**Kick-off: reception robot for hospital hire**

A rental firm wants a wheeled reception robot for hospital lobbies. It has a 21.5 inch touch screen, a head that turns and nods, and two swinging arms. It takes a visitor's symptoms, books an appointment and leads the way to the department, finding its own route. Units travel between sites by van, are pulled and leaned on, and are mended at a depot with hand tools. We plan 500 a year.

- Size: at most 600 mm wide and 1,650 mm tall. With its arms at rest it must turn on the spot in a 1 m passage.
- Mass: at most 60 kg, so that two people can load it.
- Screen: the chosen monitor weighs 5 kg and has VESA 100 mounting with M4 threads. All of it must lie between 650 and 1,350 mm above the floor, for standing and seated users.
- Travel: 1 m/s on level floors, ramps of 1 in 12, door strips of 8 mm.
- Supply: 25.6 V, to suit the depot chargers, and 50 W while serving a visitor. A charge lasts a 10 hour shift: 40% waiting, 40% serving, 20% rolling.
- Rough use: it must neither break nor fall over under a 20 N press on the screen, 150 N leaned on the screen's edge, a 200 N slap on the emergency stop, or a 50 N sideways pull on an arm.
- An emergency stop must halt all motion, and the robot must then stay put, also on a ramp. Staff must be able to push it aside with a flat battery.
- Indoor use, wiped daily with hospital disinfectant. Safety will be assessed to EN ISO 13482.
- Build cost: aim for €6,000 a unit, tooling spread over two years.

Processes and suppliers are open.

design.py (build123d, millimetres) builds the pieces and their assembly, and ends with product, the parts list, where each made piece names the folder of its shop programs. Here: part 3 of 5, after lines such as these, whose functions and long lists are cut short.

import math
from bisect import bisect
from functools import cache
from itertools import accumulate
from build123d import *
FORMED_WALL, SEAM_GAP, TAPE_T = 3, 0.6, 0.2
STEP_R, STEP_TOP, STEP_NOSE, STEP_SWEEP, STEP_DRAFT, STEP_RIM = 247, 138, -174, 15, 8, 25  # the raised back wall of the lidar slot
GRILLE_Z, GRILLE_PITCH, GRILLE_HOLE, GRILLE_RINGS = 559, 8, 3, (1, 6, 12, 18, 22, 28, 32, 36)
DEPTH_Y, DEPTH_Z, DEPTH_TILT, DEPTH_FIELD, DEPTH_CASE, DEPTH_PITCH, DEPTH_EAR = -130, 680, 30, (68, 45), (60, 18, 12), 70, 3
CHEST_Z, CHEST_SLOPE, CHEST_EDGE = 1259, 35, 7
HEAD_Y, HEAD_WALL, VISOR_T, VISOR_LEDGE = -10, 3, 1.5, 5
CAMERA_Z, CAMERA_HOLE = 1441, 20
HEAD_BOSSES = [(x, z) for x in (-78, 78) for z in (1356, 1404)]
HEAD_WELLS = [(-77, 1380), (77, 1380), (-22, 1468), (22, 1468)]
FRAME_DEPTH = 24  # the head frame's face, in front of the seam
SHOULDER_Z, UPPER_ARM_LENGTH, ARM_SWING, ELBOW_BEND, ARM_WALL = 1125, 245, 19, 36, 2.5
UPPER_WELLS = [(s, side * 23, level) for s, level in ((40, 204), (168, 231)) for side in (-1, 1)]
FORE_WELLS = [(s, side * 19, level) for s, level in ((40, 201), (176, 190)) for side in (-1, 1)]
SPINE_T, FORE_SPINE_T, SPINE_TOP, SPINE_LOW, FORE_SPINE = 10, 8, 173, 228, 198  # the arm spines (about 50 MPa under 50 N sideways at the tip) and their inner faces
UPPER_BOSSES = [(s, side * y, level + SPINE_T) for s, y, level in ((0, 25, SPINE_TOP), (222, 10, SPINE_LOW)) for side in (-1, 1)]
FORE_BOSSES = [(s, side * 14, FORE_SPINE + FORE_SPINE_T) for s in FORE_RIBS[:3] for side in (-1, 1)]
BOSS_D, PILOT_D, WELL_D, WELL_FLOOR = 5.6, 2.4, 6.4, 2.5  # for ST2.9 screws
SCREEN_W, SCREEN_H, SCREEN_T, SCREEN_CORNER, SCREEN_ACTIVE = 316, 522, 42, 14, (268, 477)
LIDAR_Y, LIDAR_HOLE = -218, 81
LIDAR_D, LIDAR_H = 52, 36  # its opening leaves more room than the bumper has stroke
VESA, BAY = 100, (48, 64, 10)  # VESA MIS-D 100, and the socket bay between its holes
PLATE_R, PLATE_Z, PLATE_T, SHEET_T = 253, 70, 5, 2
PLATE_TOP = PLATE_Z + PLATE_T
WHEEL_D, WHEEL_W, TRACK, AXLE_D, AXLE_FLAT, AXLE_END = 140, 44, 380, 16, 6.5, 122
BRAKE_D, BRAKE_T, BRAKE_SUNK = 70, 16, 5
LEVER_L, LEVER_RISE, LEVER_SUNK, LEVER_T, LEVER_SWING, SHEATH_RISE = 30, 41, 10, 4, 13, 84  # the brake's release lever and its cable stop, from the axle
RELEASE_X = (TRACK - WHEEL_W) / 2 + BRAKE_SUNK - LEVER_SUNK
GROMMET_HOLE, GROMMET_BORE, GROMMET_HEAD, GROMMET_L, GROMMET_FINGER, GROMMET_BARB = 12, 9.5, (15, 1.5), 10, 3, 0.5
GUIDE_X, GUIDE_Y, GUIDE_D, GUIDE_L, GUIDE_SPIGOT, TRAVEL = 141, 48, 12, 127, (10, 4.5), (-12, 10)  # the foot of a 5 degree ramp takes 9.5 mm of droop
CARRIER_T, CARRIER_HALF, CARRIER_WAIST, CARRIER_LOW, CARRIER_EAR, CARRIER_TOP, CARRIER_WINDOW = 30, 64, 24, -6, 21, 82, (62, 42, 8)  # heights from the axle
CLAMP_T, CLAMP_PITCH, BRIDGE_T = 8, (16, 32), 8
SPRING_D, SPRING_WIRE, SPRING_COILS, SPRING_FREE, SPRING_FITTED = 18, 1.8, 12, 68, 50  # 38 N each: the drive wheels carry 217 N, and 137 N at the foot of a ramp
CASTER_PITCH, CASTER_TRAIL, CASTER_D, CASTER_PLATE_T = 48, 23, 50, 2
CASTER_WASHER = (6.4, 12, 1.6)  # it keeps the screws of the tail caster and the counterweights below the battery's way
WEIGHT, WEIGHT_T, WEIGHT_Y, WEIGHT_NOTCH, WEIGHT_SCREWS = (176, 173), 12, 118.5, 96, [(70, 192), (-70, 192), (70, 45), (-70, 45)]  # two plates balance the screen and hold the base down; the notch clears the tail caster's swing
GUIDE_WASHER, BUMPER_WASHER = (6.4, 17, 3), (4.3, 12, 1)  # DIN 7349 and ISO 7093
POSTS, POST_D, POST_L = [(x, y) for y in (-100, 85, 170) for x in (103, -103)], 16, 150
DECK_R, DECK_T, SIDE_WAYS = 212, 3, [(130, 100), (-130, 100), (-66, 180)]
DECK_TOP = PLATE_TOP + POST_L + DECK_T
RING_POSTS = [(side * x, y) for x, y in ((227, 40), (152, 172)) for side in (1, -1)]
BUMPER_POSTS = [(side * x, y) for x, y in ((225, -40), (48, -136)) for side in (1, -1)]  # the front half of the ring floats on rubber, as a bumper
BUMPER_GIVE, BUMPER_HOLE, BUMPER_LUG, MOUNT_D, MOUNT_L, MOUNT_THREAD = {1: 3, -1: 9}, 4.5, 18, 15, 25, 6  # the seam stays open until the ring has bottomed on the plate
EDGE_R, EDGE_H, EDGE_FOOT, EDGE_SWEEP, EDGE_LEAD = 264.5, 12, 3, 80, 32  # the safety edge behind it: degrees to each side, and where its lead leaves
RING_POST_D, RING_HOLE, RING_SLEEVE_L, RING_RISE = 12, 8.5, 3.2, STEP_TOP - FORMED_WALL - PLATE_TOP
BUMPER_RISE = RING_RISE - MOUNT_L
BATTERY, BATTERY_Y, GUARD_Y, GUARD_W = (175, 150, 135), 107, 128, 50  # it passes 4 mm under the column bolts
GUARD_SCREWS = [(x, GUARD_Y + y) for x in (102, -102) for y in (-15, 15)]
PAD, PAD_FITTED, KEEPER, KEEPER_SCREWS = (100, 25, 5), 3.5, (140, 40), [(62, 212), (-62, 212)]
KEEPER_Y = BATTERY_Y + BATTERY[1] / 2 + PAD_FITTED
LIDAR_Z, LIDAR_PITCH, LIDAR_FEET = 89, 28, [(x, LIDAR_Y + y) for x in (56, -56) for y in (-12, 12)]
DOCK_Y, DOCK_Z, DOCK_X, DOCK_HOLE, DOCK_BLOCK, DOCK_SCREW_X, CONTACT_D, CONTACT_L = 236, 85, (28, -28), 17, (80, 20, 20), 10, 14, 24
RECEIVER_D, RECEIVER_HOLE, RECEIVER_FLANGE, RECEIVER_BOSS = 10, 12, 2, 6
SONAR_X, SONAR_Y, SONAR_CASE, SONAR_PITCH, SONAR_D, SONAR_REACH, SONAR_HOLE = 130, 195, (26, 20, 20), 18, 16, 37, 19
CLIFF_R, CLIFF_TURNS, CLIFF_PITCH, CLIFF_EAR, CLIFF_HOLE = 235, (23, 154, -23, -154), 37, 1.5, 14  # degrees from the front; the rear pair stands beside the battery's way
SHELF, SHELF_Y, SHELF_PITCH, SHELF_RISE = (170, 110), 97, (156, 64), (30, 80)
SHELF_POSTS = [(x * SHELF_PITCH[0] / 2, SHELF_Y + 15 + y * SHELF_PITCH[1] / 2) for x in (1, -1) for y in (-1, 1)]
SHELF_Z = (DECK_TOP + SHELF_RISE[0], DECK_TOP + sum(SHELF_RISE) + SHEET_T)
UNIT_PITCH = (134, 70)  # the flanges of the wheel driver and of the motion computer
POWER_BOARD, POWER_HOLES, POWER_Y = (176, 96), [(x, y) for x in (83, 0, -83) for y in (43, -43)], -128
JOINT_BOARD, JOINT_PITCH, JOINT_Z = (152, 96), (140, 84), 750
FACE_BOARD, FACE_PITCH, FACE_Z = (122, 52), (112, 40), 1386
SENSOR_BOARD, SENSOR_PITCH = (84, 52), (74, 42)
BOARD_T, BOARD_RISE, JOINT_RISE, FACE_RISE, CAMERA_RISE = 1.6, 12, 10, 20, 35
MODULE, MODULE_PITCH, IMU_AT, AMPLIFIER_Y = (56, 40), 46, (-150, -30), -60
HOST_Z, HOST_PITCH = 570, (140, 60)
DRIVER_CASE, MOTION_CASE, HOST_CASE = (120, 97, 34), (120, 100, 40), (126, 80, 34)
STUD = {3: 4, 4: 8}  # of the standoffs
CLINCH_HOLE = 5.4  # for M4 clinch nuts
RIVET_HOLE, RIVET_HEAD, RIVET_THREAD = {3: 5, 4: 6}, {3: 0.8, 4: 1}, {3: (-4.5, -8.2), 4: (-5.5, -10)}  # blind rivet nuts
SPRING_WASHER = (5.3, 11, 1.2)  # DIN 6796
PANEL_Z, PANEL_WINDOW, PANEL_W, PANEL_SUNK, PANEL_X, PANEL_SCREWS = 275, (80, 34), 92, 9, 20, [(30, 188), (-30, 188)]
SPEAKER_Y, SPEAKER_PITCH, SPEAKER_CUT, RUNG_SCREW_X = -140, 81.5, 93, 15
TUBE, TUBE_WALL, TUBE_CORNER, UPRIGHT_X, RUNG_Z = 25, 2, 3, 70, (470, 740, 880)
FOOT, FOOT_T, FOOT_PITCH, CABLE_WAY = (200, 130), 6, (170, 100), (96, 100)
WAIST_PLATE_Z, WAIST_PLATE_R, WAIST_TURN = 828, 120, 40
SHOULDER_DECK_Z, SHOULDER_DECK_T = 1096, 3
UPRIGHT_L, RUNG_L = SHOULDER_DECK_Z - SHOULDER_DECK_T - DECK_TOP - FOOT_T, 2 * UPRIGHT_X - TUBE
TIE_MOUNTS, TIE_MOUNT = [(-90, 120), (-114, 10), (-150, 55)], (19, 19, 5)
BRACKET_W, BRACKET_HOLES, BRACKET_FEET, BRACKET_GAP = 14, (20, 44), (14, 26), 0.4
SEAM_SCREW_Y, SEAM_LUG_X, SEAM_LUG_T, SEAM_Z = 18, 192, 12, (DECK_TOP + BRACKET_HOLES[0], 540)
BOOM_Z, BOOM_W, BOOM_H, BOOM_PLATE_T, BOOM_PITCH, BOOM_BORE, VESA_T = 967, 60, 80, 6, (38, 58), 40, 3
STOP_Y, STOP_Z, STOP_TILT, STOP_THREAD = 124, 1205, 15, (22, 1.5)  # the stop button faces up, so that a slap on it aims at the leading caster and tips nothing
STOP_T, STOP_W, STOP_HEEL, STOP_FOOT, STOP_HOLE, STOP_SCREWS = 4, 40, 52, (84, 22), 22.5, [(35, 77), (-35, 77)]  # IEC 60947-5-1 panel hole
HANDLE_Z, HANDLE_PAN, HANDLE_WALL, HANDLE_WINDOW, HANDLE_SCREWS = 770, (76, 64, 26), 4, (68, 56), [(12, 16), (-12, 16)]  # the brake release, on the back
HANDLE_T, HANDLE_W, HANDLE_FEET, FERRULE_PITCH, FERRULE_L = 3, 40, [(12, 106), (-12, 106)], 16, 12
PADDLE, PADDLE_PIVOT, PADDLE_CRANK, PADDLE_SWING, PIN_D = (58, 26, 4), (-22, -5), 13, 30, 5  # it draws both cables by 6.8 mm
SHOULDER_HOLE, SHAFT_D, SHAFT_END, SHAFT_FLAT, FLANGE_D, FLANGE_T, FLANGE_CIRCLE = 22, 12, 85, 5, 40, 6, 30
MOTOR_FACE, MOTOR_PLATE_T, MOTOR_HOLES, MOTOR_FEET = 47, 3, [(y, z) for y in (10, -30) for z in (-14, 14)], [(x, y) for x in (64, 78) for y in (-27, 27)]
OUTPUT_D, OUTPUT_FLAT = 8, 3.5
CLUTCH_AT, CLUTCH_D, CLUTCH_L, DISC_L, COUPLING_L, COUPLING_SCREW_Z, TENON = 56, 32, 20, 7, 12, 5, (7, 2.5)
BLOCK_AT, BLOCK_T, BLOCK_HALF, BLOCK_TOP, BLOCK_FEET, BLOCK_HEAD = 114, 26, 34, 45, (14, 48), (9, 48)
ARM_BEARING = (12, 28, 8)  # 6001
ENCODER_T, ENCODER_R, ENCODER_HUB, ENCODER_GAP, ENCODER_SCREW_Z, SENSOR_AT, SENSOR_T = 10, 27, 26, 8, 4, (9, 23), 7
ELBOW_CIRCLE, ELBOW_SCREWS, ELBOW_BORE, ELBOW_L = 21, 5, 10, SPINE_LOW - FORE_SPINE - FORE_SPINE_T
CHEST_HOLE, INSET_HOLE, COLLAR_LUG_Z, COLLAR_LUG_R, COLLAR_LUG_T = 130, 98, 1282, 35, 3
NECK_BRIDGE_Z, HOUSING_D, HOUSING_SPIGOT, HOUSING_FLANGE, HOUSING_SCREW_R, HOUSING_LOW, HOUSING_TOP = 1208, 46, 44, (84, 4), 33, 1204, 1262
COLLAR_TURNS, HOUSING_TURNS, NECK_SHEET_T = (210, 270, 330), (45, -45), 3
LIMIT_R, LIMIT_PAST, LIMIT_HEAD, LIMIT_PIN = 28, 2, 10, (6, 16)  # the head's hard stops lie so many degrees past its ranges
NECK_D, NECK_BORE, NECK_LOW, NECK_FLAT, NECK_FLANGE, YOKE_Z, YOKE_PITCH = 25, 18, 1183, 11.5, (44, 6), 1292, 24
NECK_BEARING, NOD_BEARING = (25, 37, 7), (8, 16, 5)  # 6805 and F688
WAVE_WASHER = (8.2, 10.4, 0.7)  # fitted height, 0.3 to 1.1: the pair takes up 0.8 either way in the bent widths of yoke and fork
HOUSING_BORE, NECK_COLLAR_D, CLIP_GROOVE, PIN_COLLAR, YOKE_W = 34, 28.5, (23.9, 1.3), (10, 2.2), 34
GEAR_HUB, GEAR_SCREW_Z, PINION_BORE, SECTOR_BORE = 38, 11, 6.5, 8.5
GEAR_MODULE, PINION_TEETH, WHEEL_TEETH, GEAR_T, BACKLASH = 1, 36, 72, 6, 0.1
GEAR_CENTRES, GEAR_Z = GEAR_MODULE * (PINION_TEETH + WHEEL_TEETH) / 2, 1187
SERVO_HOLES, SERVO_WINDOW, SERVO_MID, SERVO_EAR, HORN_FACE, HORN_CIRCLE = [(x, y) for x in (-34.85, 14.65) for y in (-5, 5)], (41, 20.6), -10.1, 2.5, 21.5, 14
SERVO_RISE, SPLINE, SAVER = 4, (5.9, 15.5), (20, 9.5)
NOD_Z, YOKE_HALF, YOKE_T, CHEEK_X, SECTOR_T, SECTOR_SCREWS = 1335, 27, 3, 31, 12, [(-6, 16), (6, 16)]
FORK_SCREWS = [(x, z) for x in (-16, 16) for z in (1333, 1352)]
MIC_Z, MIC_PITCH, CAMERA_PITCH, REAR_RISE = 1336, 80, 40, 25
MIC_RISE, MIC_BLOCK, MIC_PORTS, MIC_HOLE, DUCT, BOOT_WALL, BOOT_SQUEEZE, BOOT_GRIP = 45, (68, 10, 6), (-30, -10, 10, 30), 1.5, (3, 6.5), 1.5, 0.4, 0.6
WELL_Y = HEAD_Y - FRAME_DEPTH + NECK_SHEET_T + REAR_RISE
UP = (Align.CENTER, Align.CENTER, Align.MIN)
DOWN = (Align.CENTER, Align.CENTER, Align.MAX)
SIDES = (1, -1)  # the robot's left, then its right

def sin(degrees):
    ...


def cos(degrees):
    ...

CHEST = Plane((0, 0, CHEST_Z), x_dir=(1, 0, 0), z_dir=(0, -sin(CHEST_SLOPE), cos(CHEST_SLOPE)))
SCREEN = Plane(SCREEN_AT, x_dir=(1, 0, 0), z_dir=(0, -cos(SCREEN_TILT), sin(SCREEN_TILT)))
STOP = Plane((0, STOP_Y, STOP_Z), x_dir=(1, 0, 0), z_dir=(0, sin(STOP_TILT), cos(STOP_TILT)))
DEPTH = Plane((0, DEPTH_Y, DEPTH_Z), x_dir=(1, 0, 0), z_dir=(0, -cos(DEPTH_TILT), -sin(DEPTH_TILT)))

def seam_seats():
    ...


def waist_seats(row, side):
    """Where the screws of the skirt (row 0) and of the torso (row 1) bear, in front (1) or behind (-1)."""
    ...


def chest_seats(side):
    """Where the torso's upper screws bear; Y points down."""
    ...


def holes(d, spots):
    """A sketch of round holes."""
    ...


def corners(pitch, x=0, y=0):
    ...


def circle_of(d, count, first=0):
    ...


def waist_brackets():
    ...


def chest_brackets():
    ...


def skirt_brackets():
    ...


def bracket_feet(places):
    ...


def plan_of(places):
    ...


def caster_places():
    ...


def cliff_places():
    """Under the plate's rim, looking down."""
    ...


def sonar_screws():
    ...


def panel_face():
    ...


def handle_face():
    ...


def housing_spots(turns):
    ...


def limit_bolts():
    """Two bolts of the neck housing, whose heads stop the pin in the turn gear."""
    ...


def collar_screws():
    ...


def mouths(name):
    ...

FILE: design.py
def make_release_handle():
    """The pan of a flush handle; its origin is the middle of its mouth."""
    wide, high, deep = HANDLE_PAN
    with BuildPart() as pan:
        for less, mode in ((0, Mode.ADD), (HANDLE_WALL, Mode.SUBTRACT)):
            with BuildSketch():
                RectangleRounded(wide - 2 * less, high - 2 * less, 6 - less)
            extrude(amount=less - deep, mode=mode)
        with Locations(*[Location((x, -high / 2, PADDLE_PIVOT[1] - PADDLE_CRANK), (90, 0, 0)) for x, _ in pair(FERRULE_PITCH)]):
            Cylinder(4, FERRULE_L, align=UP)
            Cylinder(1, 2 * FERRULE_L, mode=Mode.SUBTRACT)
        with Locations(Location((0, *PADDLE_PIVOT), (0, 90, 0))):
            Hole(PIN_D / 2 + 0.05)
        with Locations(*HANDLE_SCREWS):
            Hole(4.5 / 2)
    return pan.part


def make_release_paddle():
    """Fingers go in over its upper edge. While it is held out both wheels are free, with or without power."""
    with BuildPart() as paddle:
        Box(*PADDLE, align=(Align.CENTER, Align.MIN, Align.CENTER))
        fillet(paddle.edges().filter_by(Axis.X).group_by(Axis.Y)[-1], 1.5)
        Box(FERRULE_PITCH + 8, 5, PADDLE_CRANK + 2, align=DOWN)
        Cylinder(4, HANDLE_PAN[0] - 2 * HANDLE_WALL - 0.4, rotation=(0, 90, 0))
        Cylinder(PIN_D / 2, HANDLE_PAN[0], rotation=(0, 90, 0))
    return paddle.part


def make_hub_tyre():
    with BuildPart() as tyre:
        Cylinder(WHEEL_D / 2, WHEEL_W)
        fillet(tyre.edges().filter_by(GeomType.CIRCLE), 8)
        Hole(56)
    return tyre.part


def make_caster_plate():
    with BuildPart() as plate:
        with BuildSketch():
            RectangleRounded(60, 60, 5)
            add(holes(6.2, corners((CASTER_PITCH, CASTER_PITCH))), mode=Mode.SUBTRACT)
        extrude(amount=-CASTER_PLATE_T)
        Cylinder(18, 5.9, align=DOWN)  # upper race
        Cylinder(4, 12.2, align=DOWN)  # king pin
        with Locations((0, 0, -12.2)):
            Cylinder(5.8, 1.8, align=DOWN)
    return plate.part


def make_caster_fork():
    axle = (CASTER_TRAIL, CASTER_D / 2 - PLATE_Z)
    with BuildPart() as fork:
        with BuildSketch(Plane.YZ):
            Polygon((-20, -10), (-20, -18), (axle[0] - 4, axle[1] - 8), (axle[0] + 8, axle[1] - 8), (axle[0] + 8, axle[1] + 4), (20, -10), align=None)
        extrude(amount=14.5, both=True)
        with Locations((0, 0, -12)):
            Box(25, 100, 60, align=DOWN, mode=Mode.SUBTRACT)
        with Locations((0, 0, -10)):
            Cylinder(20, 4, align=UP)  # lower race
        Hole(4.1, 13)
        with Locations((0, *axle)):
            Cylinder(3, 35, rotation=(0, 90, 0))
    return fork.part


def make_caster_wheel():
    with BuildPart() as wheel:
        Cylinder(CASTER_D / 2, 20)
        fillet(wheel.edges().filter_by(GeomType.CIRCLE), 3)
        Cylinder(7.4, 24.6)
        Hole(3.1)
    return wheel.part


def make_battery():
    with BuildPart() as pack:
        Box(*BATTERY, align=UP)
        fillet(pack.edges(), 4)
        add(mouths("Battery"), mode=Mode.SUBTRACT)
    return pack.part


def make_lidar():
    with BuildPart() as lidar:
        Cylinder(LIDAR_D / 2, LIDAR_H / 2, align=UP)
        Cylinder(LIDAR_D / 2 - 1, LIDAR_H, align=UP)
        fillet(lidar.edges().sort_by(Axis.Z)[-1], 4)
        with GridLocations(LIDAR_PITCH, LIDAR_PITCH, 2, 2):
            Hole(3 / 2, 6)
        add(mouths("Lidar"), mode=Mode.SUBTRACT)
    return lidar.part


def make_safety_edge():
    """A rubber switch strip round the plate's front rim: the ring closes it after 1.5 mm, squeezes it flat after 10, and passes the blow to the plate."""
    low = -(PLATE_T + EDGE_H) / 2
    with BuildPart() as edge:
        with BuildSketch(Plane.XZ.rotated((0, 0, -90 - EDGE_SWEEP))) as section:
            Polygon((PLATE_R - EDGE_FOOT, 0), (PLATE_R, 0), (PLATE_R, low), (EDGE_R, low), (EDGE_R, low + EDGE_H), (PLATE_R - EDGE_FOOT, low + EDGE_H), align=None)
            fillet(section.vertices().group_by(Axis.X)[-1], 4)
        revolve(axis=Axis.Z, revolution_arc=2 * EDGE_SWEEP)
    return edge.part


def make_cliff_sensor():
    """Z is its line of sight; the socket is in its back."""
    with BuildPart() as sensor:
        with BuildSketch():
            SlotCenterToCenter(CLIFF_PITCH, 7.5)
            add(holes(3.2, pair(CLIFF_PITCH)), mode=Mode.SUBTRACT)
        extrude(amount=CLIFF_EAR)
        Box(29.5, 13, 13.5, align=UP)
        with Locations(*on(pair(20), 13.5)):
            Hole(3, 1)  # lenses
        add(mouths("Cliff sensor"), mode=Mode.SUBTRACT)
    return sensor.part


def make_depth_camera():
    """Its origin is the middle of its face, and Z its line of sight."""
    with BuildPart() as camera:
        with BuildSketch():
            SlotCenterToCenter(DEPTH_PITCH, 9)
            add(holes(3.2, pair(DEPTH_PITCH)), mode=Mode.SUBTRACT)
        extrude(amount=-DEPTH_EAR)
        Box(*DEPTH_CASE, align=DOWN)
        with GridLocations(19, 0, 3, 1):
            Hole(3, 1)  # two lenses, and the projector between them
        add(mouths("Depth camera"), mode=Mode.SUBTRACT)
    return camera.part


def make_sonar():
    """Its origin is between its screws; the transducer looks along Y."""
    with BuildPart() as sonar:
        with Locations((0, 5)):
            Box(*SONAR_CASE, align=UP)
        with Locations(Location((0, 0, DOCK_Z - PLATE_TOP), (-90, 0, 0))):
            Cylinder(SONAR_D / 2, SONAR_REACH, align=UP)
        chamfer(sonar.edges().sort_by(Axis.Y)[-1], 1)
        with Locations(*pair(SONAR_PITCH)):
            Hole(3.4 / 2)
        add(mouths("Sonar"), mode=Mode.SUBTRACT)
    return sonar.part


def make_dock_receiver():
    """Its flange lies on the dock block, under the block's screws; its eye looks back between the contacts."""
    with BuildPart() as receiver:
        Box(30, DOCK_BLOCK[1], RECEIVER_FLANGE, align=UP)
        with Locations((0, -3)):
            Box(12, 10, 10, align=UP)
        with Locations((0, DOCK_BLOCK[1] / 2, RECEIVER_FLANGE)):
            Box(30, 14, 19, align=(Align.CENTER, Align.MIN, Align.MAX))
        with Locations(Location((0, DOCK_BLOCK[1] / 2, -DOCK_BLOCK[2] / 2), (-90, 0, 0))):
            Cylinder(RECEIVER_D / 2, 21, align=UP)
        with Locations(*pair(2 * DOCK_SCREW_X)):
            Cylinder(4.5, RECEIVER_BOSS, align=UP)
            Hole(4.5 / 2)
        add(mouths("Dock receiver"), mode=Mode.SUBTRACT)
    return receiver.part


def flanged_case(name, size, pitch):
    """A finned electronics case with a screw flange at each side."""
    with BuildPart() as case:
        Box(*size, align=UP)
        with Locations((0, 0, size[2])), GridLocations(9, 0, 11, 1):
            Box(5, size[1], 8, mode=Mode.SUBTRACT)
        with BuildSketch():
            RectangleRounded(pitch[0] + 10, size[1], 3)
            add(holes(4.5, corners(pitch)), mode=Mode.SUBTRACT)
        extrude(amount=2)
        add(mouths(name), mode=Mode.SUBTRACT)
    return case.part


def make_wheel_driver():
    return flanged_case("Wheel driver", DRIVER_CASE, UNIT_PITCH)


def make_motion_computer():
    return flanged_case("Motion computer", MOTION_CASE, UNIT_PITCH)


def make_host_computer():
    return flanged_case("Host computer", HOST_CASE, HOST_PITCH)


def small_module(name, size, pitch, block):
    """A bought circuit module on two screws, with the room that its parts take."""
    with BuildPart() as module:
        with BuildSketch():
            RectangleRounded(*size, 2)
            add(holes(3.2, [(side * pitch / 2, 0) for side in SIDES]), mode=Mode.SUBTRACT)
        extrude(amount=BOARD_T)
        Box(*block, align=UP)
        add(mouths(name), mode=Mode.SUBTRACT)
    return module.part


def make_inertial_unit():
    return small_module("Inertial unit", MODULE, MODULE_PITCH, (34, MODULE[1], 12))


def make_amplifier():
    return small_module("Amplifier", MODULE, MODULE_PITCH, (36, MODULE[1], 16))


def make_microphones():
    with BuildPart() as array:
        add(small_module("Microphones", (MIC_PITCH + 10, 16), MIC_PITCH, MIC_BLOCK))
        with Locations(*[(x, 0, MIC_BLOCK[2]) for x in MIC_PORTS]):
            Hole(MIC_HOLE / 2, 1)
    return array.part


def make_camera():
    with BuildPart() as camera:
        add(small_module("Camera", (CAMERA_PITCH + 9, 20), CAMERA_PITCH, (20, 20, 6)))
        Cylinder(9, 21, align=UP)
        with Locations((0, 0, 21)):
            Cone(3, 7, 2, align=DOWN, mode=Mode.SUBTRACT)
    return camera.part


def make_speaker():
    with BuildPart() as speaker:
        with BuildSketch():
            RectangleRounded(102, 102, 12)
            add(holes(4.5, corners((SPEAKER_PITCH, SPEAKER_PITCH))), mode=Mode.SUBTRACT)
        extrude(amount=2)
        Cone(SPEAKER_CUT / 2, 28, 21, align=UP)
        with Locations((0, 0, 21)):
            Cylinder(30, 16, align=UP)
        Cone(43, 12, 16, align=UP, mode=Mode.SUBTRACT)
    return speaker.part


def make_stop_button():
    with BuildPart() as button:
        for d, low, high in ((STOP_THREAD[0], -40, 20), (29.5, 0, 11), (40, 20, 39)):
            with Locations((0, 0, low)):
                Cylinder(d / 2, high - low, align=UP)
        fillet(button.edges().sort_by(Axis.Z)[-1], 7)
    return button.part


def make_main_switch():
    with BuildPart() as switch:
        for d, low, high in ((19, -30, 0), (22, 0, 2), (14, 2, 4)):
            with Locations((0, 0, low)):
                Cylinder(d / 2, high - low, align=UP)
    return switch.part


def make_charge_socket():
    with BuildPart() as socket:
        for d, low, high in ((16, -14, 6), (19, 0, 2)):
            with Locations((0, 0, low)):
                Cylinder(d / 2, high - low, align=UP)
        with Locations((0, 0, 6)):
            Hole(6.3, 8)
    return socket.part


def make_arm_motor():
    """Z is the output's axis, from the mounting face; the stepper lies toward -X."""
    with BuildPart() as motor:
        with Locations((-11, 0, -14)):
            Box(58, 40, 28)
        fillet(motor.edges().filter_by(Axis.Z).group_by(Axis.X)[-1], 6)
        with BuildSketch(Plane.YZ.offset(-40)) as stepper:
            with Locations((0, -14)):
                Rectangle(42, 42)  # NEMA 17
            chamfer(stepper.vertices(), 4)
        extrude(amount=-40)
        with Locations(*MOTOR_HOLES):
            Hole(4 / 2, 9)
        Hole(8.1 / 2, 10)
        add(mouths("Arm motor"), mode=Mode.SUBTRACT)
    return motor.part


def make_arm_motor_output():
    with BuildPart() as output:
        with Locations((0, 0, -10)):
            Cylinder(OUTPUT_D / 2, 34, align=UP)
        with Locations((OUTPUT_FLAT + 1, 0, 16)):
            Box(2, OUTPUT_D, 16, mode=Mode.SUBTRACT)
    return output.part


def oldham_hub(length, d, flat, depth):
    """A hub with a D bore in its lower end, and a tenon across the upper one. Its set screw presses flat on flat."""
    with BuildPart() as hub:
        Cylinder(CLUTCH_D / 2, length, align=UP)
        chamfer(hub.edges().sort_by(Axis.Z)[0], 1)
        with Locations((0, 0, length)):
            Box(CLUTCH_D - 4, *TENON, rotation=(0, 0, 45), align=UP)
        with BuildSketch():
            Circle(d / 2 + 0.02)
            with Locations((flat + 5.02, 0)):
                Rectangle(10, d, mode=Mode.SUBTRACT)
        extrude(amount=depth, mode=Mode.SUBTRACT)
        with Locations(Location((-CLUTCH_D / 2, 0, COUPLING_SCREW_Z), (0, -90, 0))):
            Hole(4 / 2, CLUTCH_D / 2)
    return hub.part

def make_slip_clutch():
    """On the motor's output; it gives before the worm gearbox reaches its rating."""
    return oldham_hub(CLUTCH_L, OUTPUT_D, OUTPUT_FLAT, 16)


def make_coupling_disc():
    """Its crossed slots take 1 mm of offset and 1 degree between the gearbox and the shoulder shaft."""
    with BuildPart() as disc:
        Cylinder(CLUTCH_D / 2, DISC_L, align=UP)
        for z, turn in ((0, 45), (DISC_L, -45)):
            with Locations((0, 0, z)):
                Box(2 * CLUTCH_D, TENON[0], 2 * TENON[1], rotation=(0, 0, turn), mode=Mode.SUBTRACT)
    return disc.part


def make_coupling_hub():
    return oldham_hub(COUPLING_L, SHAFT_D, SHAFT_FLAT, COUPLING_L - 1)


def make_encoder_ring():
    """Tells the arm's true angle all round, also after a pull has slipped the clutch."""
    with BuildPart() as ring:
        Cylinder(ENCODER_HUB / 2, ENCODER_T, align=UP)
        with Locations((0, 0, ENCODER_T)):
            Cylinder(ENCODER_R, 2, align=DOWN)
        Hole(SHAFT_D / 2 + 0.01)
        with Locations(Location((ENCODER_HUB / 2, 0, ENCODER_SCREW_Z), (0, 90, 0))):
            Hole(4 / 2, ENCODER_HUB / 2)
    return ring.part


def make_encoder_head():
    with BuildPart() as sensor:
        Box(26, 8, 3, align=UP)
        Box(10, 8, SENSOR_T, align=UP)
        with GridLocations(2 * SENSOR_AT[0], 0, 2, 1):
            Hole(3.2 / 2)
    return sensor.part


def make_servo_case():
    """The underside of its ears is z = 0."""
    with BuildPart() as case:
        with Locations((SERVO_MID, 0, 10)):
            Box(40.4, 20, 36.7, align=DOWN)
        with BuildSketch():
            with Locations((SERVO_MID, 0)):
                RectangleRounded(55, 20, 1.5)
            add(holes(3.4, SERVO_HOLES), mode=Mode.SUBTRACT)
        extrude(amount=SERVO_EAR)
        Cylinder(6.5, 11.6, align=UP)
        with Locations((0, 0, 11.6)):
            Hole(3, 2)
        add(mouths("Servo case"), mode=Mode.SUBTRACT)
    return case.part


def make_servo_output():
    """The 25-tooth spline."""
    with BuildPart() as output:
        with Locations((0, 0, SPLINE[1])):
            Cylinder(SPLINE[0] / 2, SPLINE[1] - 9.6, align=DOWN)
    return output.part


def make_servo_saver():
    """A disc horn on a sprung cam: it yields above its torque, and comes back to the same angle."""
    with BuildPart() as saver:
        with Locations((0, 0, HORN_FACE)):
            Cylinder(SAVER[0] / 2 - 0.5, SAVER[1], align=DOWN)
            Cylinder(SAVER[0] / 2, 4, align=DOWN)
            with PolarLocations(HORN_CIRCLE / 2, 4):
                Hole(3 / 2, 5)
        Hole(SPLINE[0] / 2)
    return saver.part


def make_grommet():
    """A nylon snap bush: the brake cable's sheath slides in it as the wheel rides up and down."""
    with BuildPart() as grommet:
        with Locations((0, 0, -DECK_T - 0.1)):
            Cone(GROMMET_HOLE / 2 - 0.2, GROMMET_HOLE / 2 + GROMMET_BARB, 4, align=DOWN)
        Box(GROMMET_HEAD[0], GROMMET_FINGER, GROMMET_L, align=DOWN, mode=Mode.INTERSECT)
        Cylinder(GROMMET_HOLE / 2 - 0.05, GROMMET_L, align=DOWN)
        with GridLocations(0, GROMMET_FINGER + 1, 1, 2):
            Box(GROMMET_HEAD[0], 1, GROMMET_L - 1.5, align=DOWN, mode=Mode.SUBTRACT)
        Box(GROMMET_HEAD[0], GROMMET_FINGER, 1, align=DOWN, mode=Mode.SUBTRACT)
        Cylinder(GROMMET_HEAD[0] / 2, GROMMET_HEAD[1], align=UP)
        Hole(GROMMET_BORE / 2)
    return grommet.part


def make_tie_mount():
    with BuildPart() as mount:
        Box(*TIE_MOUNT[:2], 1.5, align=UP)
        Box(6, 10, TIE_MOUNT[2], align=UP)
        with Locations((0, 0, 1.5)):
            Box(6, 6, 2.3, align=UP, mode=Mode.SUBTRACT)
    return mount.part


def make_buffer():
    with BuildPart() as buffer:
        Cylinder(25 / 2, SPRING_FITTED - TRAVEL[1], align=UP)
        Cylinder(6 / 2, 10, align=DOWN)
    return buffer.part


def make_bumper_mount():
    with BuildPart() as mount:
        Cylinder(MOUNT_D / 2, MOUNT_L, align=UP)
        Cylinder(4 / 2, STUD[4], align=DOWN)
        with Locations((0, 0, MOUNT_L)):
            Hole(4 / 2, MOUNT_THREAD)
    return mount.part


# ---------------------------------------------------------------- standard parts

@cache
def sleeve(bore, d, length, align=UP):
    with BuildPart() as ring:
        Cylinder(d / 2, length, align=align)
        Hole(bore / 2)
    return ring.part


def bearing_split(size):
    return size[0] + 0.32 * (size[1] - size[0])


def inner_ring(size):
    with BuildPart() as ring:
        add(sleeve(size[0], bearing_split(size), size[2]))
        with Locations((0, 0, size[2] / 2)):
            Torus(bearing_split(size) / 2 - size[2] / 16, size[2] / 7)  # the row of balls
    return ring.part


def outer_ring(size, flange=None):
    with BuildPart() as ring:
        Cylinder(size[1] / 2, size[2], align=UP)
        if flange:
            with Locations((0, 0, size[2])):
                Cylinder(flange[0] / 2, flange[1], align=DOWN)
        Hole(bearing_split(size) / 2 + 0.05)
        with Locations((0, 0, size[2] / 2)):
            Torus(bearing_split(size) / 2 - size[2] / 16, size[2] / 7 + 0.05, mode=Mode.SUBTRACT)  # raceway
    return ring.part


@cache
def screw(standard):
    """A screw by its name, such as "ISO4762 M4x12"; its origin is under the head, or level with the top of a countersunk one."""
    kind, size = standard.split()
    d, length = map(float, size.lstrip("M").split("x"))
    key = {"ISO4762": {3: 2.5, 4: 3, 5: 4, 6: 5, 8: 6}, "ISO7380": {3: 2, 4: 2.5, 5: 3, 6: 4}, "ISO10642": {3: 2}, "ISO4026": {4: 2, 5: 2.5}}.get(kind)
    with BuildPart() as bolt:
        Cylinder(d / 2, length, align=DOWN)
        chamfer(bolt.edges().sort_by(Axis.Z)[0], 0.1 * d)
        if kind == "ISO4762":
            Cylinder((1.5 * d + 1) / 2, d, align=UP)
        elif kind == "ISO10642":
            Cone(d / 2, 1.12 * d, 0.62 * d, align=DOWN)
        elif kind != "ISO4026":
            Cylinder(0.95 * d, (0.55 if key else 0.83) * d, align=UP)
            fillet(bolt.edges().sort_by(Axis.Z)[-1], 0.45 * d)
        with BuildSketch(Plane.XY.offset(bolt.part.bounding_box().max.Z)):
            if key:
                RegularPolygon(key[d] / 2, 6, major_radius=False)
            else:
                Rectangle(d, 0.7)
                Rectangle(0.7, d)
        extrude(amount=-0.4 * d, mode=Mode.SUBTRACT)
    return bolt.part


def make_circlip():
    with BuildPart() as clip:
        with BuildSketch():
            Circle(CLIP_GROOVE[0] / 2 + 3)
            Circle(CLIP_GROOVE[0] / 2, mode=Mode.SUBTRACT)
            with Locations((0, NECK_D / 2)):
                Rectangle(3, 10, mode=Mode.SUBTRACT)
        extrude(amount=1.2)
    return clip.part


def nut(d, flats, height):
    with BuildPart() as part:
        with BuildSketch():
            RegularPolygon(flats / 2, 6, major_radius=False)
            Circle(d / 2, mode=Mode.SUBTRACT)
        extrude(amount=height)
    return part.part


def lock_nut(d, flats, height, whole):
    with BuildPart() as part:
        add(nut(d, flats, height))
        add(sleeve(d, flats - 0.7, whole))
    return part.part


def make_clinch_nut():
    with BuildPart() as part:
        Cylinder(7.9 / 2, 2, align=UP)
        Cylinder(CLINCH_HOLE / 2, 0.9, align=DOWN)
        Hole(4 / 2)
    return part.part


def rivet_nut(d):  # drawn without the collar that folds up behind the wall
    neck, end = RIVET_THREAD[d]
    with BuildPart() as part:
        Cylinder(RIVET_HOLE[d] / 2 + 1.5, RIVET_HEAD[d], align=UP)
        Cylinder(RIVET_HOLE[d] / 2, -end, align=DOWN)
        Hole(d / 2)
        Hole((d + 0.7) / 2, -neck)
    return part.part


def make_limit_pin():
    with BuildPart() as pin:
        Cylinder(LIMIT_PIN[0] / 2, LIMIT_PIN[1], align=UP)
        chamfer(pin.edges().filter_by(GeomType.CIRCLE), 0.6)
    return pin.part


def standoff(d, length):
    """A hexagon standoff with a stud below and a tapped hole above."""
    with BuildPart() as part:
        with BuildSketch():
            RegularPolygon((1.5 * d + 1) / 2, 6, major_radius=False)
        extrude(amount=length)
        Cylinder(d / 2, STUD[d], align=DOWN)
        with Locations((0, 0, length)):
            Hole(d / 2, 9)
    return part.part


# ---------------------------------------------------------------- where each copy stands

FLIP = Rot(180, 0, 0)
FRONT, BACK = Rot(90, 0, 0), Plane((0, 0, 0), x_dir=(-1, 0, 0), z_dir=(0, 1, 0)).location  # Z to the front or to the back, Y up


def on(spots, z, frames=(Pos(),)):
    """Places on a pattern at this height in each frame, Z up."""
    return [frame * Pos(x, y, z) for frame in frames for x, y in spots]


def under(spots, z, frames=(Pos(),)):
    return [place * FLIP for place in on(spots, z, frames)]


def sideways(x, z, side):
    """A frame with Z outward on that side, and Y up."""
    return Plane((side * x, 0, z), x_dir=(0, side, 0), z_dir=(side, 0, 0)).location


def pair(pitch, y=0):
    return [(side * pitch / 2, y) for side in SIDES]

def places():
    mid = [(0, 0)]
    hubs = [sideways(TRACK / 2, WHEEL_D / 2, side) for side in SIDES]
    carriers, guides = on(pair(2 * GUIDE_X), WHEEL_D / 2), corners((2 * GUIDE_X, 2 * GUIDE_Y))
    brakes, handle = on(mid, BRAKE_SUNK - WHEEL_W / 2, hubs), handle_face().location
    casters, caster_seats = on(plan_of(caster_places()), PLATE_Z), under(corners((CASTER_PITCH, CASTER_PITCH)), -CASTER_PLATE_T, caster_places())
    shelves = [Pos(0, SHELF_Y, z + SHEET_T) for z in SHELF_Z]
    power, imu = Pos(0, POWER_Y, DECK_TOP), Pos(*IMU_AT, DECK_TOP)
    joint, host = Pos(0, TUBE / 2 + RIVET_HEAD[3], JOINT_Z) * BACK, Pos(0, TUBE / 2 + RIVET_HEAD[4], HOST_Z) * BACK
    rung_top = RUNG_Z[0] + TUBE / 2 + RIVET_HEAD[4]
    combs = [Location((0, 0, z + TUBE / 2 + RIVET_HEAD[4]), (0, 0, turn)) for z, turn in zip(RUNG_Z[1:], (180, 0))]
    amplifier, speaker = Pos(0, AMPLIFIER_Y, rung_top + SHEET_T), Pos(0, SPEAKER_Y + SHEET_T, GRILLE_Z) * BACK
    board_feet = on(POWER_HOLES, 0, [power]) + on(pair(MODULE_PITCH), 0, [imu, amplifier])
    panel, stop = panel_face().location, STOP.location
    boom, screen = Pos(0, -TUBE / 2, BOOM_Z) * FRONT, SCREEN.location
    halves = [Rot(0, 0, 90 - 90 * side) for side in SIDES]
    motors = [Plane((side * MOTOR_FACE, 0, SHOULDER_Z), x_dir=(0, 1, 0), z_dir=(side, 0, 0)).location for side in SIDES]
    blocks = [sideways(BLOCK_AT, SHOULDER_Z, side) for side in SIDES]
    arms = [Plane((0, 0, SHOULDER_Z), x_dir=(0, -sin(ARM_SWING), -cos(ARM_SWING)), z_dir=(side, 0, 0)).location for side in SIDES]
    encoders = on(mid, BLOCK_AT - ENCODER_GAP - ENCODER_T, arms)
    clutches, couplings = on(mid, CLUTCH_AT, arms), under(mid, CLUTCH_AT + CLUTCH_L + DISC_L + COUPLING_L, arms)
    elbows = on([(UPPER_ARM_LENGTH, 0)], 0, arms)
    forearms = [elbow * Rot(0, 0, -side * ELBOW_BEND) for elbow, side in zip(elbows, SIDES)]
    servos = [Plane((GEAR_CENTRES, 0, NECK_BRIDGE_Z + SERVO_RISE + SERVO_EAR), x_dir=(0, -1, 0), z_dir=(0, 0, -1)).location,
              Plane((YOKE_HALF - YOKE_T - SERVO_RISE - SERVO_EAR, 0, NOD_Z + GEAR_CENTRES), x_dir=(0, -1, 0), z_dir=(1, 0, 0)).location]
    horns = [servo * Rot(0, 0, 180 / PINION_TEETH) for servo in servos]
    pivots = [sideways(CHEEK_X - PIN_COLLAR[1], NOD_Z, side) for side in SIDES]
    sector = Plane((CHEEK_X + NECK_SHEET_T, 0, NOD_Z), x_dir=(0, 0, 1), z_dir=(1, 0, 0)).location
    frame = Pos(0, HEAD_Y - FRAME_DEPTH, 0) * FRONT
    face_feet, camera_feet, mic_feet = corners(FACE_PITCH, 0, FACE_Z), pair(CAMERA_PITCH, CAMERA_Z), pair(MIC_PITCH, MIC_Z)
    lugs, nod_limit = collar_screws(), sideways(YOKE_HALF, NOD_Z + LIMIT_R, 1)
    arm_seats = [block * Pos(0, 0, z) for block in blocks for z in (0, BLOCK_T - ARM_BEARING[2])]
    neck_seats = [Pos(0, 0, HOUSING_LOW), Pos(0, 0, HOUSING_TOP - NECK_BEARING[2])]
    as_drawn = ["Base ring front", "Base ring rear", "Skirt front", "Skirt rear", "Sensor cap", "Torso front", "Torso rear", "Head front", "Head rear", "Visor", "Microphone boot", "Service panel", "Handle bracket", "Stop bracket", "Stop pod"]
    return {
        **{name: [Pos()] for name in as_drawn},
        "Base plate": on(mid, PLATE_Z),
        "Caster plate": caster_places(),
        "Caster fork": casters,
        "Caster wheel": [place * Rot(0, 90, 0) for place in on([(0, CASTER_TRAIL)], CASTER_D / 2 - PLATE_Z, casters)],
        "Caster washer": caster_seats[-4:],
        "Caster screw": caster_seats[:-4] + on(mid, CASTER_WASHER[2], caster_seats[-4:]),
        "Guide rod": on(guides, PLATE_TOP),
        "Counterweight": on(mid, PLATE_Z) + on(mid, PLATE_Z - WEIGHT_T),
        "Weight washer": under(WEIGHT_SCREWS, PLATE_Z - 2 * WEIGHT_T),
        "Weight screw": under(WEIGHT_SCREWS, PLATE_Z - 2 * WEIGHT_T - CASTER_WASHER[2]),
        "Guide washer": under(guides, PLATE_Z) + on(guides, PLATE_TOP + GUIDE_L + BRIDGE_T),
        "Guide screw": under(guides, PLATE_Z - GUIDE_WASHER[2]),
        "Droop stop": on(guides, PLATE_TOP),
        "Wheel carrier": carriers,
        "Guide bush": on(guides, WHEEL_D / 2 + CARRIER_EAR),
        "Hub stator": hubs,
        "Hub rotor": hubs,
        "Hub tyre": hubs,
        "Hub brake": brakes,
        "Brake lever": on([(-LEVER_L, LEVER_RISE)], -LEVER_SUNK, brakes),
        "Axle clamp": on(mid, -AXLE_FLAT, carriers),
        "Clamp screw": under(corners(CLAMP_PITCH), -AXLE_FLAT - CLAMP_T, carriers),
        "Wheel spring": on(guides, WHEEL_D / 2 + CARRIER_TOP),
        "Spring bridge": on(pair(2 * GUIDE_X), PLATE_TOP + GUIDE_L),
        "Bump stop": under(pair(2 * GUIDE_X), PLATE_TOP + GUIDE_L),
        "Bridge screw": on(guides, PLATE_TOP + GUIDE_L + BRIDGE_T + GUIDE_WASHER[2]),
        "Battery": on([(0, BATTERY_Y)], PLATE_TOP),
        "Battery guard": on(mid, PLATE_TOP),
        "Guard screw": on(GUARD_SCREWS, PLATE_TOP + SHEET_T),
        "Battery keeper": on(mid, PLATE_TOP),
        "Battery pad": [Pos(0, KEEPER_Y, PLATE_TOP + KEEPER[1] - PAD[1] / 2) * FRONT, *under([(0, GUARD_Y)], PLATE_TOP + BATTERY[2] + PAD_FITTED),
                        *[Location((side * (BATTERY[0] / 2 + PAD_FITTED), GUARD_Y, PLATE_TOP + BATTERY[2] / 2), (0, -side * 90, 0)) for side in SIDES]],
        "Keeper screw": on(KEEPER_SCREWS, PLATE_TOP + SHEET_T),
        "Dock block": on([(0, DOCK_Y)], DOCK_Z),
        "Dock contact": [Pos(x, DOCK_Y + DOCK_BLOCK[1] / 2, DOCK_Z) * BACK for x in DOCK_X],
        "Contact washer": [Pos(x, DOCK_Y - DOCK_BLOCK[1] / 2, DOCK_Z) * FRONT for x in DOCK_X],
        "Contact screw": [Pos(x, DOCK_Y - DOCK_BLOCK[1] / 2 - SPRING_WASHER[2], DOCK_Z) * FRONT for x in DOCK_X],
        "Dock receiver": on([(0, DOCK_Y)], PLATE_TOP + DOCK_BLOCK[2]),
        "Dock screw": on(pair(2 * DOCK_SCREW_X, DOCK_Y), PLATE_TOP + DOCK_BLOCK[2] + RECEIVER_BOSS),
        "Sonar": on(pair(2 * SONAR_X, SONAR_Y), PLATE_TOP),
        "Sonar screw": on(sonar_screws(), PLATE_TOP + SONAR_CASE[2]),
        "Cliff sensor": cliff_places(),
        "Cliff screw": on(pair(CLIFF_PITCH), CLIFF_EAR, cliff_places()),
        "Safety edge": on(mid, PLATE_TOP),
        "Bumper standoff": on(BUMPER_POSTS, PLATE_TOP),
        "Bumper mount": on(BUMPER_POSTS, PLATE_TOP + BUMPER_RISE),
        "Bumper washer": on(BUMPER_POSTS, STEP_TOP),
        "Bumper screw": on(BUMPER_POSTS, STEP_TOP + BUMPER_WASHER[2]),
        "Sensor board standoff": on(corners(SENSOR_PITCH), PLATE_TOP),
        "Sensor board": on(mid, PLATE_TOP + BOARD_RISE),
        "Sensor board screw": on(corners(SENSOR_PITCH), PLATE_TOP + BOARD_RISE + BOARD_T),
        "Lidar standoff": on(LIDAR_FEET, PLATE_TOP),
        "Lidar plate": on(mid, LIDAR_Z),
        "Lidar": on([(0, LIDAR_Y)], LIDAR_Z),
        "Lidar screw": under(corners((LIDAR_PITCH, LIDAR_PITCH), 0, LIDAR_Y), LIDAR_Z - SHEET_T),
        "Lidar foot screw": on(LIDAR_FEET, LIDAR_Z),
        "Ring post": on(RING_POSTS, PLATE_TOP),
        "Ring sleeve": on(RING_POSTS, STEP_TOP - FORMED_WALL),
        "Ring screw": on(RING_POSTS, STEP_TOP - FORMED_WALL + RING_SLEEVE_L),
        "Deck post": on(POSTS, PLATE_TOP),
        "Post screw": under(POSTS + RING_POSTS, PLATE_Z),
        "Upper deck": on(mid, DECK_TOP),
        "Deck screw": on(POSTS, DECK_TOP),
        "Column foot": on(mid, DECK_TOP),
        "Upright": on(pair(2 * UPRIGHT_X), DECK_TOP + FOOT_T),
        "Rung": [sideways(-RUNG_L / 2, z, 1) for z in RUNG_Z],
        "Waist plate": on(mid, WAIST_PLATE_Z),
        "Boom plate": [boom],
        "Shoulder deck": on(mid, SHOULDER_DECK_Z),
        "Column bolt": on(corners(FOOT_PITCH), DECK_TOP + FOOT_T),
        "Column nut": under(corners(FOOT_PITCH), DECK_TOP - DECK_T),
        "Rivet nut": [Pos(x, y, z + TUBE / 2) for z in RUNG_Z for x, y in pair(2 * RUNG_SCREW_X)] + on(corners(HOST_PITCH), -RIVET_HEAD[4], [host]),
        "Small rivet nut": on(corners(JOINT_PITCH), -RIVET_HEAD[3], [joint]),
        "Cable comb": combs,
        "Comb screw": on(pair(2 * RUNG_SCREW_X), SHEET_T, combs),
        "Tie mount": on(TIE_MOUNTS, DECK_TOP),
        "Grommet": on(pair(2 * RELEASE_X), DECK_TOP),
        "Short shelf standoff": on(SHELF_POSTS, DECK_TOP),
        "Long shelf standoff": on(SHELF_POSTS, SHELF_Z[0] + SHEET_T),
        "Shelf": [Pos(0, 0, z) for z in SHELF_Z],
        "Shelf nut": under(corners(UNIT_PITCH), -SHEET_T, shelves),
        "Shelf screw": on(SHELF_POSTS, SHELF_Z[1] + SHEET_T),
        "Wheel driver": shelves[:1],
        "Motion computer": shelves[1:],
        "Host computer": [host],
        "Case screw": on(corners(UNIT_PITCH), 2, shelves),
        "Host screw": on(corners(HOST_PITCH), 2, [host]),
        "Board standoff": board_feet,
        "Board screw": on(mid, BOARD_RISE + BOARD_T, board_feet),
        "Power board": on(mid, BOARD_RISE, [power]),
        "Board spacer": on(corners(JOINT_PITCH), 0, [joint]),
        "Joint board": on(mid, JOINT_RISE, [joint]),
        "Joint board screw": on(corners(JOINT_PITCH), JOINT_RISE + BOARD_T, [joint]),
        "Inertial unit": on(mid, BOARD_RISE, [imu]),
        "Amplifier": on(mid, BOARD_RISE, [amplifier]),
        "Speaker bracket": on(mid, rung_top),
        "Speaker nut": under(corners((SPEAKER_PITCH, SPEAKER_PITCH)), -SHEET_T, [speaker]),
        "Speaker": [speaker],
        "Speaker screw": on(corners((SPEAKER_PITCH, SPEAKER_PITCH)), 2, [speaker]),
        "Speaker foot screw": on(pair(2 * RUNG_SCREW_X), rung_top + SHEET_T),
        "Main switch": on([(-PANEL_X, 0)], 0, [panel]),
        "Switch nut": under([(-PANEL_X, 0)], -SHEET_T, [panel]),
        "Charge socket": on([(PANEL_X, 0)], 0, [panel]),
        "Socket nut": under([(PANEL_X, 0)], -SHEET_T, [panel]),
        "Panel screw": on(PANEL_SCREWS, DECK_TOP + SHEET_T),
        "Handle foot screw": on(HANDLE_FEET, WAIST_PLATE_Z + HANDLE_T),
        "Release handle": [handle],
        "Release paddle": [handle * Pos(0, *PADDLE_PIVOT)],
        "Handle screw": on(HANDLE_SCREWS, HANDLE_WALL - HANDLE_PAN[2], [handle]),
        "Camera hood": [DEPTH.location],
        "Depth camera": [DEPTH.location],
        "Depth camera screw": under(pair(DEPTH_PITCH), -DEPTH_EAR, [DEPTH.location]),
        "Stop button": [stop],
        "Stop foot screw": on(STOP_SCREWS, SHOULDER_DECK_Z + STOP_T),
        "Cover bracket": waist_brackets() + chest_brackets(),
        "Bracket nut": [place * Pos(0, SHEET_T, z) * BACK for place in waist_brackets() + chest_brackets() for z in BRACKET_HOLES],
        "Skirt bracket": skirt_brackets(),
        "Bracket screw": bracket_feet(waist_brackets() + chest_brackets() + skirt_brackets()),
        "Seam block": halves,
        "Seam tab": halves,
        "Seam insert": on(mid, -FORMED_WALL - 0.3, seam_seats()),
        "Seam screw": on(mid, -0.34, seam_seats()),
        "Lug insert": [place * BACK for place in on(pair(2 * SEAM_LUG_X, SEAM_LUG_T / 2), SEAM_Z[0])],
        "Lug screw": [place * BACK for place in on(pair(2 * SEAM_LUG_X, SEAM_LUG_T / 2 + SHEET_T), SEAM_Z[0])],
        "Skirt screw": waist_seats(0, 1) + waist_seats(0, -1),
        "Torso screw": on(mid, 0.08, [seat for side in SIDES for seat in waist_seats(1, side) + chest_seats(side)]),
        "Boom end": on(mid, BOOM_PLATE_T, [boom]),
        "Boom": on(mid, 2 * BOOM_PLATE_T, [boom]),
        "Boom bolt": under(corners(BOOM_PITCH), 0, [boom]),
        "VESA plate": on(mid, -SCREEN_T, [screen]),
        "VESA screw": under(corners((VESA, VESA)), -SCREEN_T - VESA_T, [screen]),
        "Screen case": [screen],
        "Screen panel": [screen],
        "Screen aerial": [screen],
        "Motor bracket": on(mid, SHOULDER_DECK_Z, halves),
        "Motor foot screw": on(MOTOR_FEET, SHOULDER_DECK_Z + MOTOR_PLATE_T, halves),
        "Arm motor": motors,
        "Arm motor output": on(mid, MOTOR_FACE, arms),
        "Motor screw": on(MOTOR_HOLES, MOTOR_PLATE_T, motors),
        "Slip clutch": clutches,
        "Coupling disc": on(mid, CLUTCH_AT + CLUTCH_L, arms),
        "Coupling hub": couplings,
        "Coupling set screw": [hub * Location((-d / 2 - 8, 0, COUPLING_SCREW_Z), (0, -90, 0)) for both in zip(clutches, couplings) for hub, d in zip(both, (OUTPUT_D, SHAFT_D))],
        "Bearing block": blocks,
        "Block screw": under(corners(BLOCK_FEET, BLOCK_AT + BLOCK_T / 2), SHOULDER_DECK_Z - SHOULDER_DECK_T, halves),
        "Arm bearing outer": arm_seats,
        "Arm bearing inner": arm_seats,
        "Encoder head": under([(0, SENSOR_AT[1])], 0, blocks),
        "Sensor screw": under(pair(2 * SENSOR_AT[0], SENSOR_AT[1]), -3, blocks),
        "Shoulder shaft": arms,
        "Encoder spacer": on(mid, BLOCK_AT - ENCODER_GAP, arms),
        "Encoder ring": encoders,
        "Encoder set screw": [ring * Location((SHAFT_FLAT + 8, 0, ENCODER_SCREW_Z), (0, 90, 0)) for ring in encoders],
        "Upper spine": arms,
        "Flange screw": on(circle_of(FLANGE_CIRCLE, 4, 45), SPINE_TOP + SPINE_T, arms),
        "Elbow spacer": on(mid, FORE_SPINE + FORE_SPINE_T, elbows),
        "Outer elbow screw": on(circle_of(ELBOW_CIRCLE, ELBOW_SCREWS), SPINE_LOW + SPINE_T, elbows),
        "Inner elbow screw": under(circle_of(ELBOW_CIRCLE, ELBOW_SCREWS), FORE_SPINE, elbows),
        "Upper arm outer": arms,
        "Upper arm inner": arms,
        "Upper spine screw": [arm * Pos(x, y, z - SPINE_T) * FLIP for arm in arms for x, y, z in UPPER_BOSSES],
        "Upper arm screw": [arm * Pos(x, y, z - WELL_FLOOR) * FLIP for arm in arms for x, y, z in UPPER_WELLS],
        "Forearm spine": forearms,
        "Forearm outer": forearms,
        "Forearm inner": forearms,
        "Forearm spine screw": [arm * Pos(x, y, z - FORE_SPINE_T) * FLIP for arm in forearms for x, y, z in FORE_BOSSES],
        "Forearm screw": [arm * Pos(x, y, z - WELL_FLOOR) * FLIP for arm in forearms for x, y, z in FORE_WELLS],
        "Neck bridge": on(mid, SHOULDER_Z + BLOCK_TOP),
        "Neck bridge screw": on(corners((2 * (BLOCK_AT + BLOCK_HEAD[0]), BLOCK_HEAD[1])), SHOULDER_Z + BLOCK_TOP + NECK_SHEET_T),
        "Neck housing": on(mid, HOUSING_LOW),
        "Housing screw": on(housing_spots(HOUSING_TURNS), NECK_BRIDGE_Z + HOUSING_FLANGE[1]),
        "Turn limit bolt": under(limit_bolts(), NECK_BRIDGE_Z - NECK_SHEET_T),
        "Nod limit bolt": [nod_limit],
        "Turn limit nut": on(limit_bolts(), NECK_BRIDGE_Z + HOUSING_FLANGE[1]),
        "Nod limit nut": under(mid, -YOKE_T, [nod_limit]),
        "Limit pin": on([(-LIMIT_R, 0)], GEAR_Z),
        "Neck bearing outer": neck_seats,
        "Neck bearing inner": neck_seats,
        "Neck shaft": on(mid, NECK_LOW),
        "Turn gear": on(mid, GEAR_Z),
        "Gear set screw": [Pos(0, NECK_FLAT + 8, GEAR_Z + GEAR_SCREW_Z) * BACK],
        "Circlip": under(mid, GEAR_Z - 0.05),
        "Servo case": servos,
        "Servo output": horns,
        "Servo saver": horns,
        "Servo spacer": on(SERVO_HOLES, SERVO_EAR, servos),
        "Servo screw": under(SERVO_HOLES, 0, servos),
        "Pinion": on(mid, HORN_FACE, horns),
        "Pinion screw": on(circle_of(HORN_CIRCLE, 4), HORN_FACE + GEAR_T, horns),
        "Collar standoff": on(lugs, NECK_BRIDGE_Z + HOUSING_FLANGE[1]),
        "Chest inset": [CHEST.location],
        "Neck collar": on(mid, CHEST_Z),
        "Collar screw": on(lugs, COLLAR_LUG_Z + COLLAR_LUG_T),
        "Yoke": on(mid, YOKE_Z),
        "Yoke screw": on(corners((YOKE_PITCH, YOKE_PITCH)), YOKE_Z + YOKE_T),
        "Nod bearing outer": on(mid, -NOD_BEARING[2] - WAVE_WASHER[2], pivots),
        "Nod bearing inner": on(mid, -NOD_BEARING[2] - WAVE_WASHER[2], pivots),
        "Pivot washer": on(mid, -WAVE_WASHER[2], pivots),
        "Pivot pin": pivots,
        "Pivot screw": on(mid, PIN_COLLAR[1] + NECK_SHEET_T, pivots),
        "Head fork": on(mid, NOD_Z),
        "Nod sector": [sector],
        "Sector screw": on([(z, y) for y, z in SECTOR_SCREWS], SECTOR_T, [sector]),
        "Head frame": [frame],
        "Fork screw": on(FORK_SCREWS, 0, [frame]),
        "Face standoff": on(face_feet, 0, [frame]),
        "Microphone standoff": on(mic_feet, 0, [frame]),
        "Camera standoff": on(camera_feet, 0, [frame]),
        "Face board": on([(0, FACE_Z)], FACE_RISE, [frame]),
        "Microphones": on([(0, MIC_Z)], MIC_RISE, [frame]),
        "Camera": on([(0, CAMERA_Z)], CAMERA_RISE, [frame]),
        "Face screw": on(face_feet, FACE_RISE + BOARD_T, [frame]) + on(mic_feet, MIC_RISE + BOARD_T, [frame]) + on(camera_feet, CAMERA_RISE + BOARD_T, [frame]),
        "Frame screw": under(HEAD_BOSSES, -NECK_SHEET_T, [frame]),
        "Head standoff": under(HEAD_WELLS, -NECK_SHEET_T, [frame]),
        "Head screw": [Pos(x, WELL_Y + WELL_FLOOR, z) * BACK for x, z in HEAD_WELLS],
    }
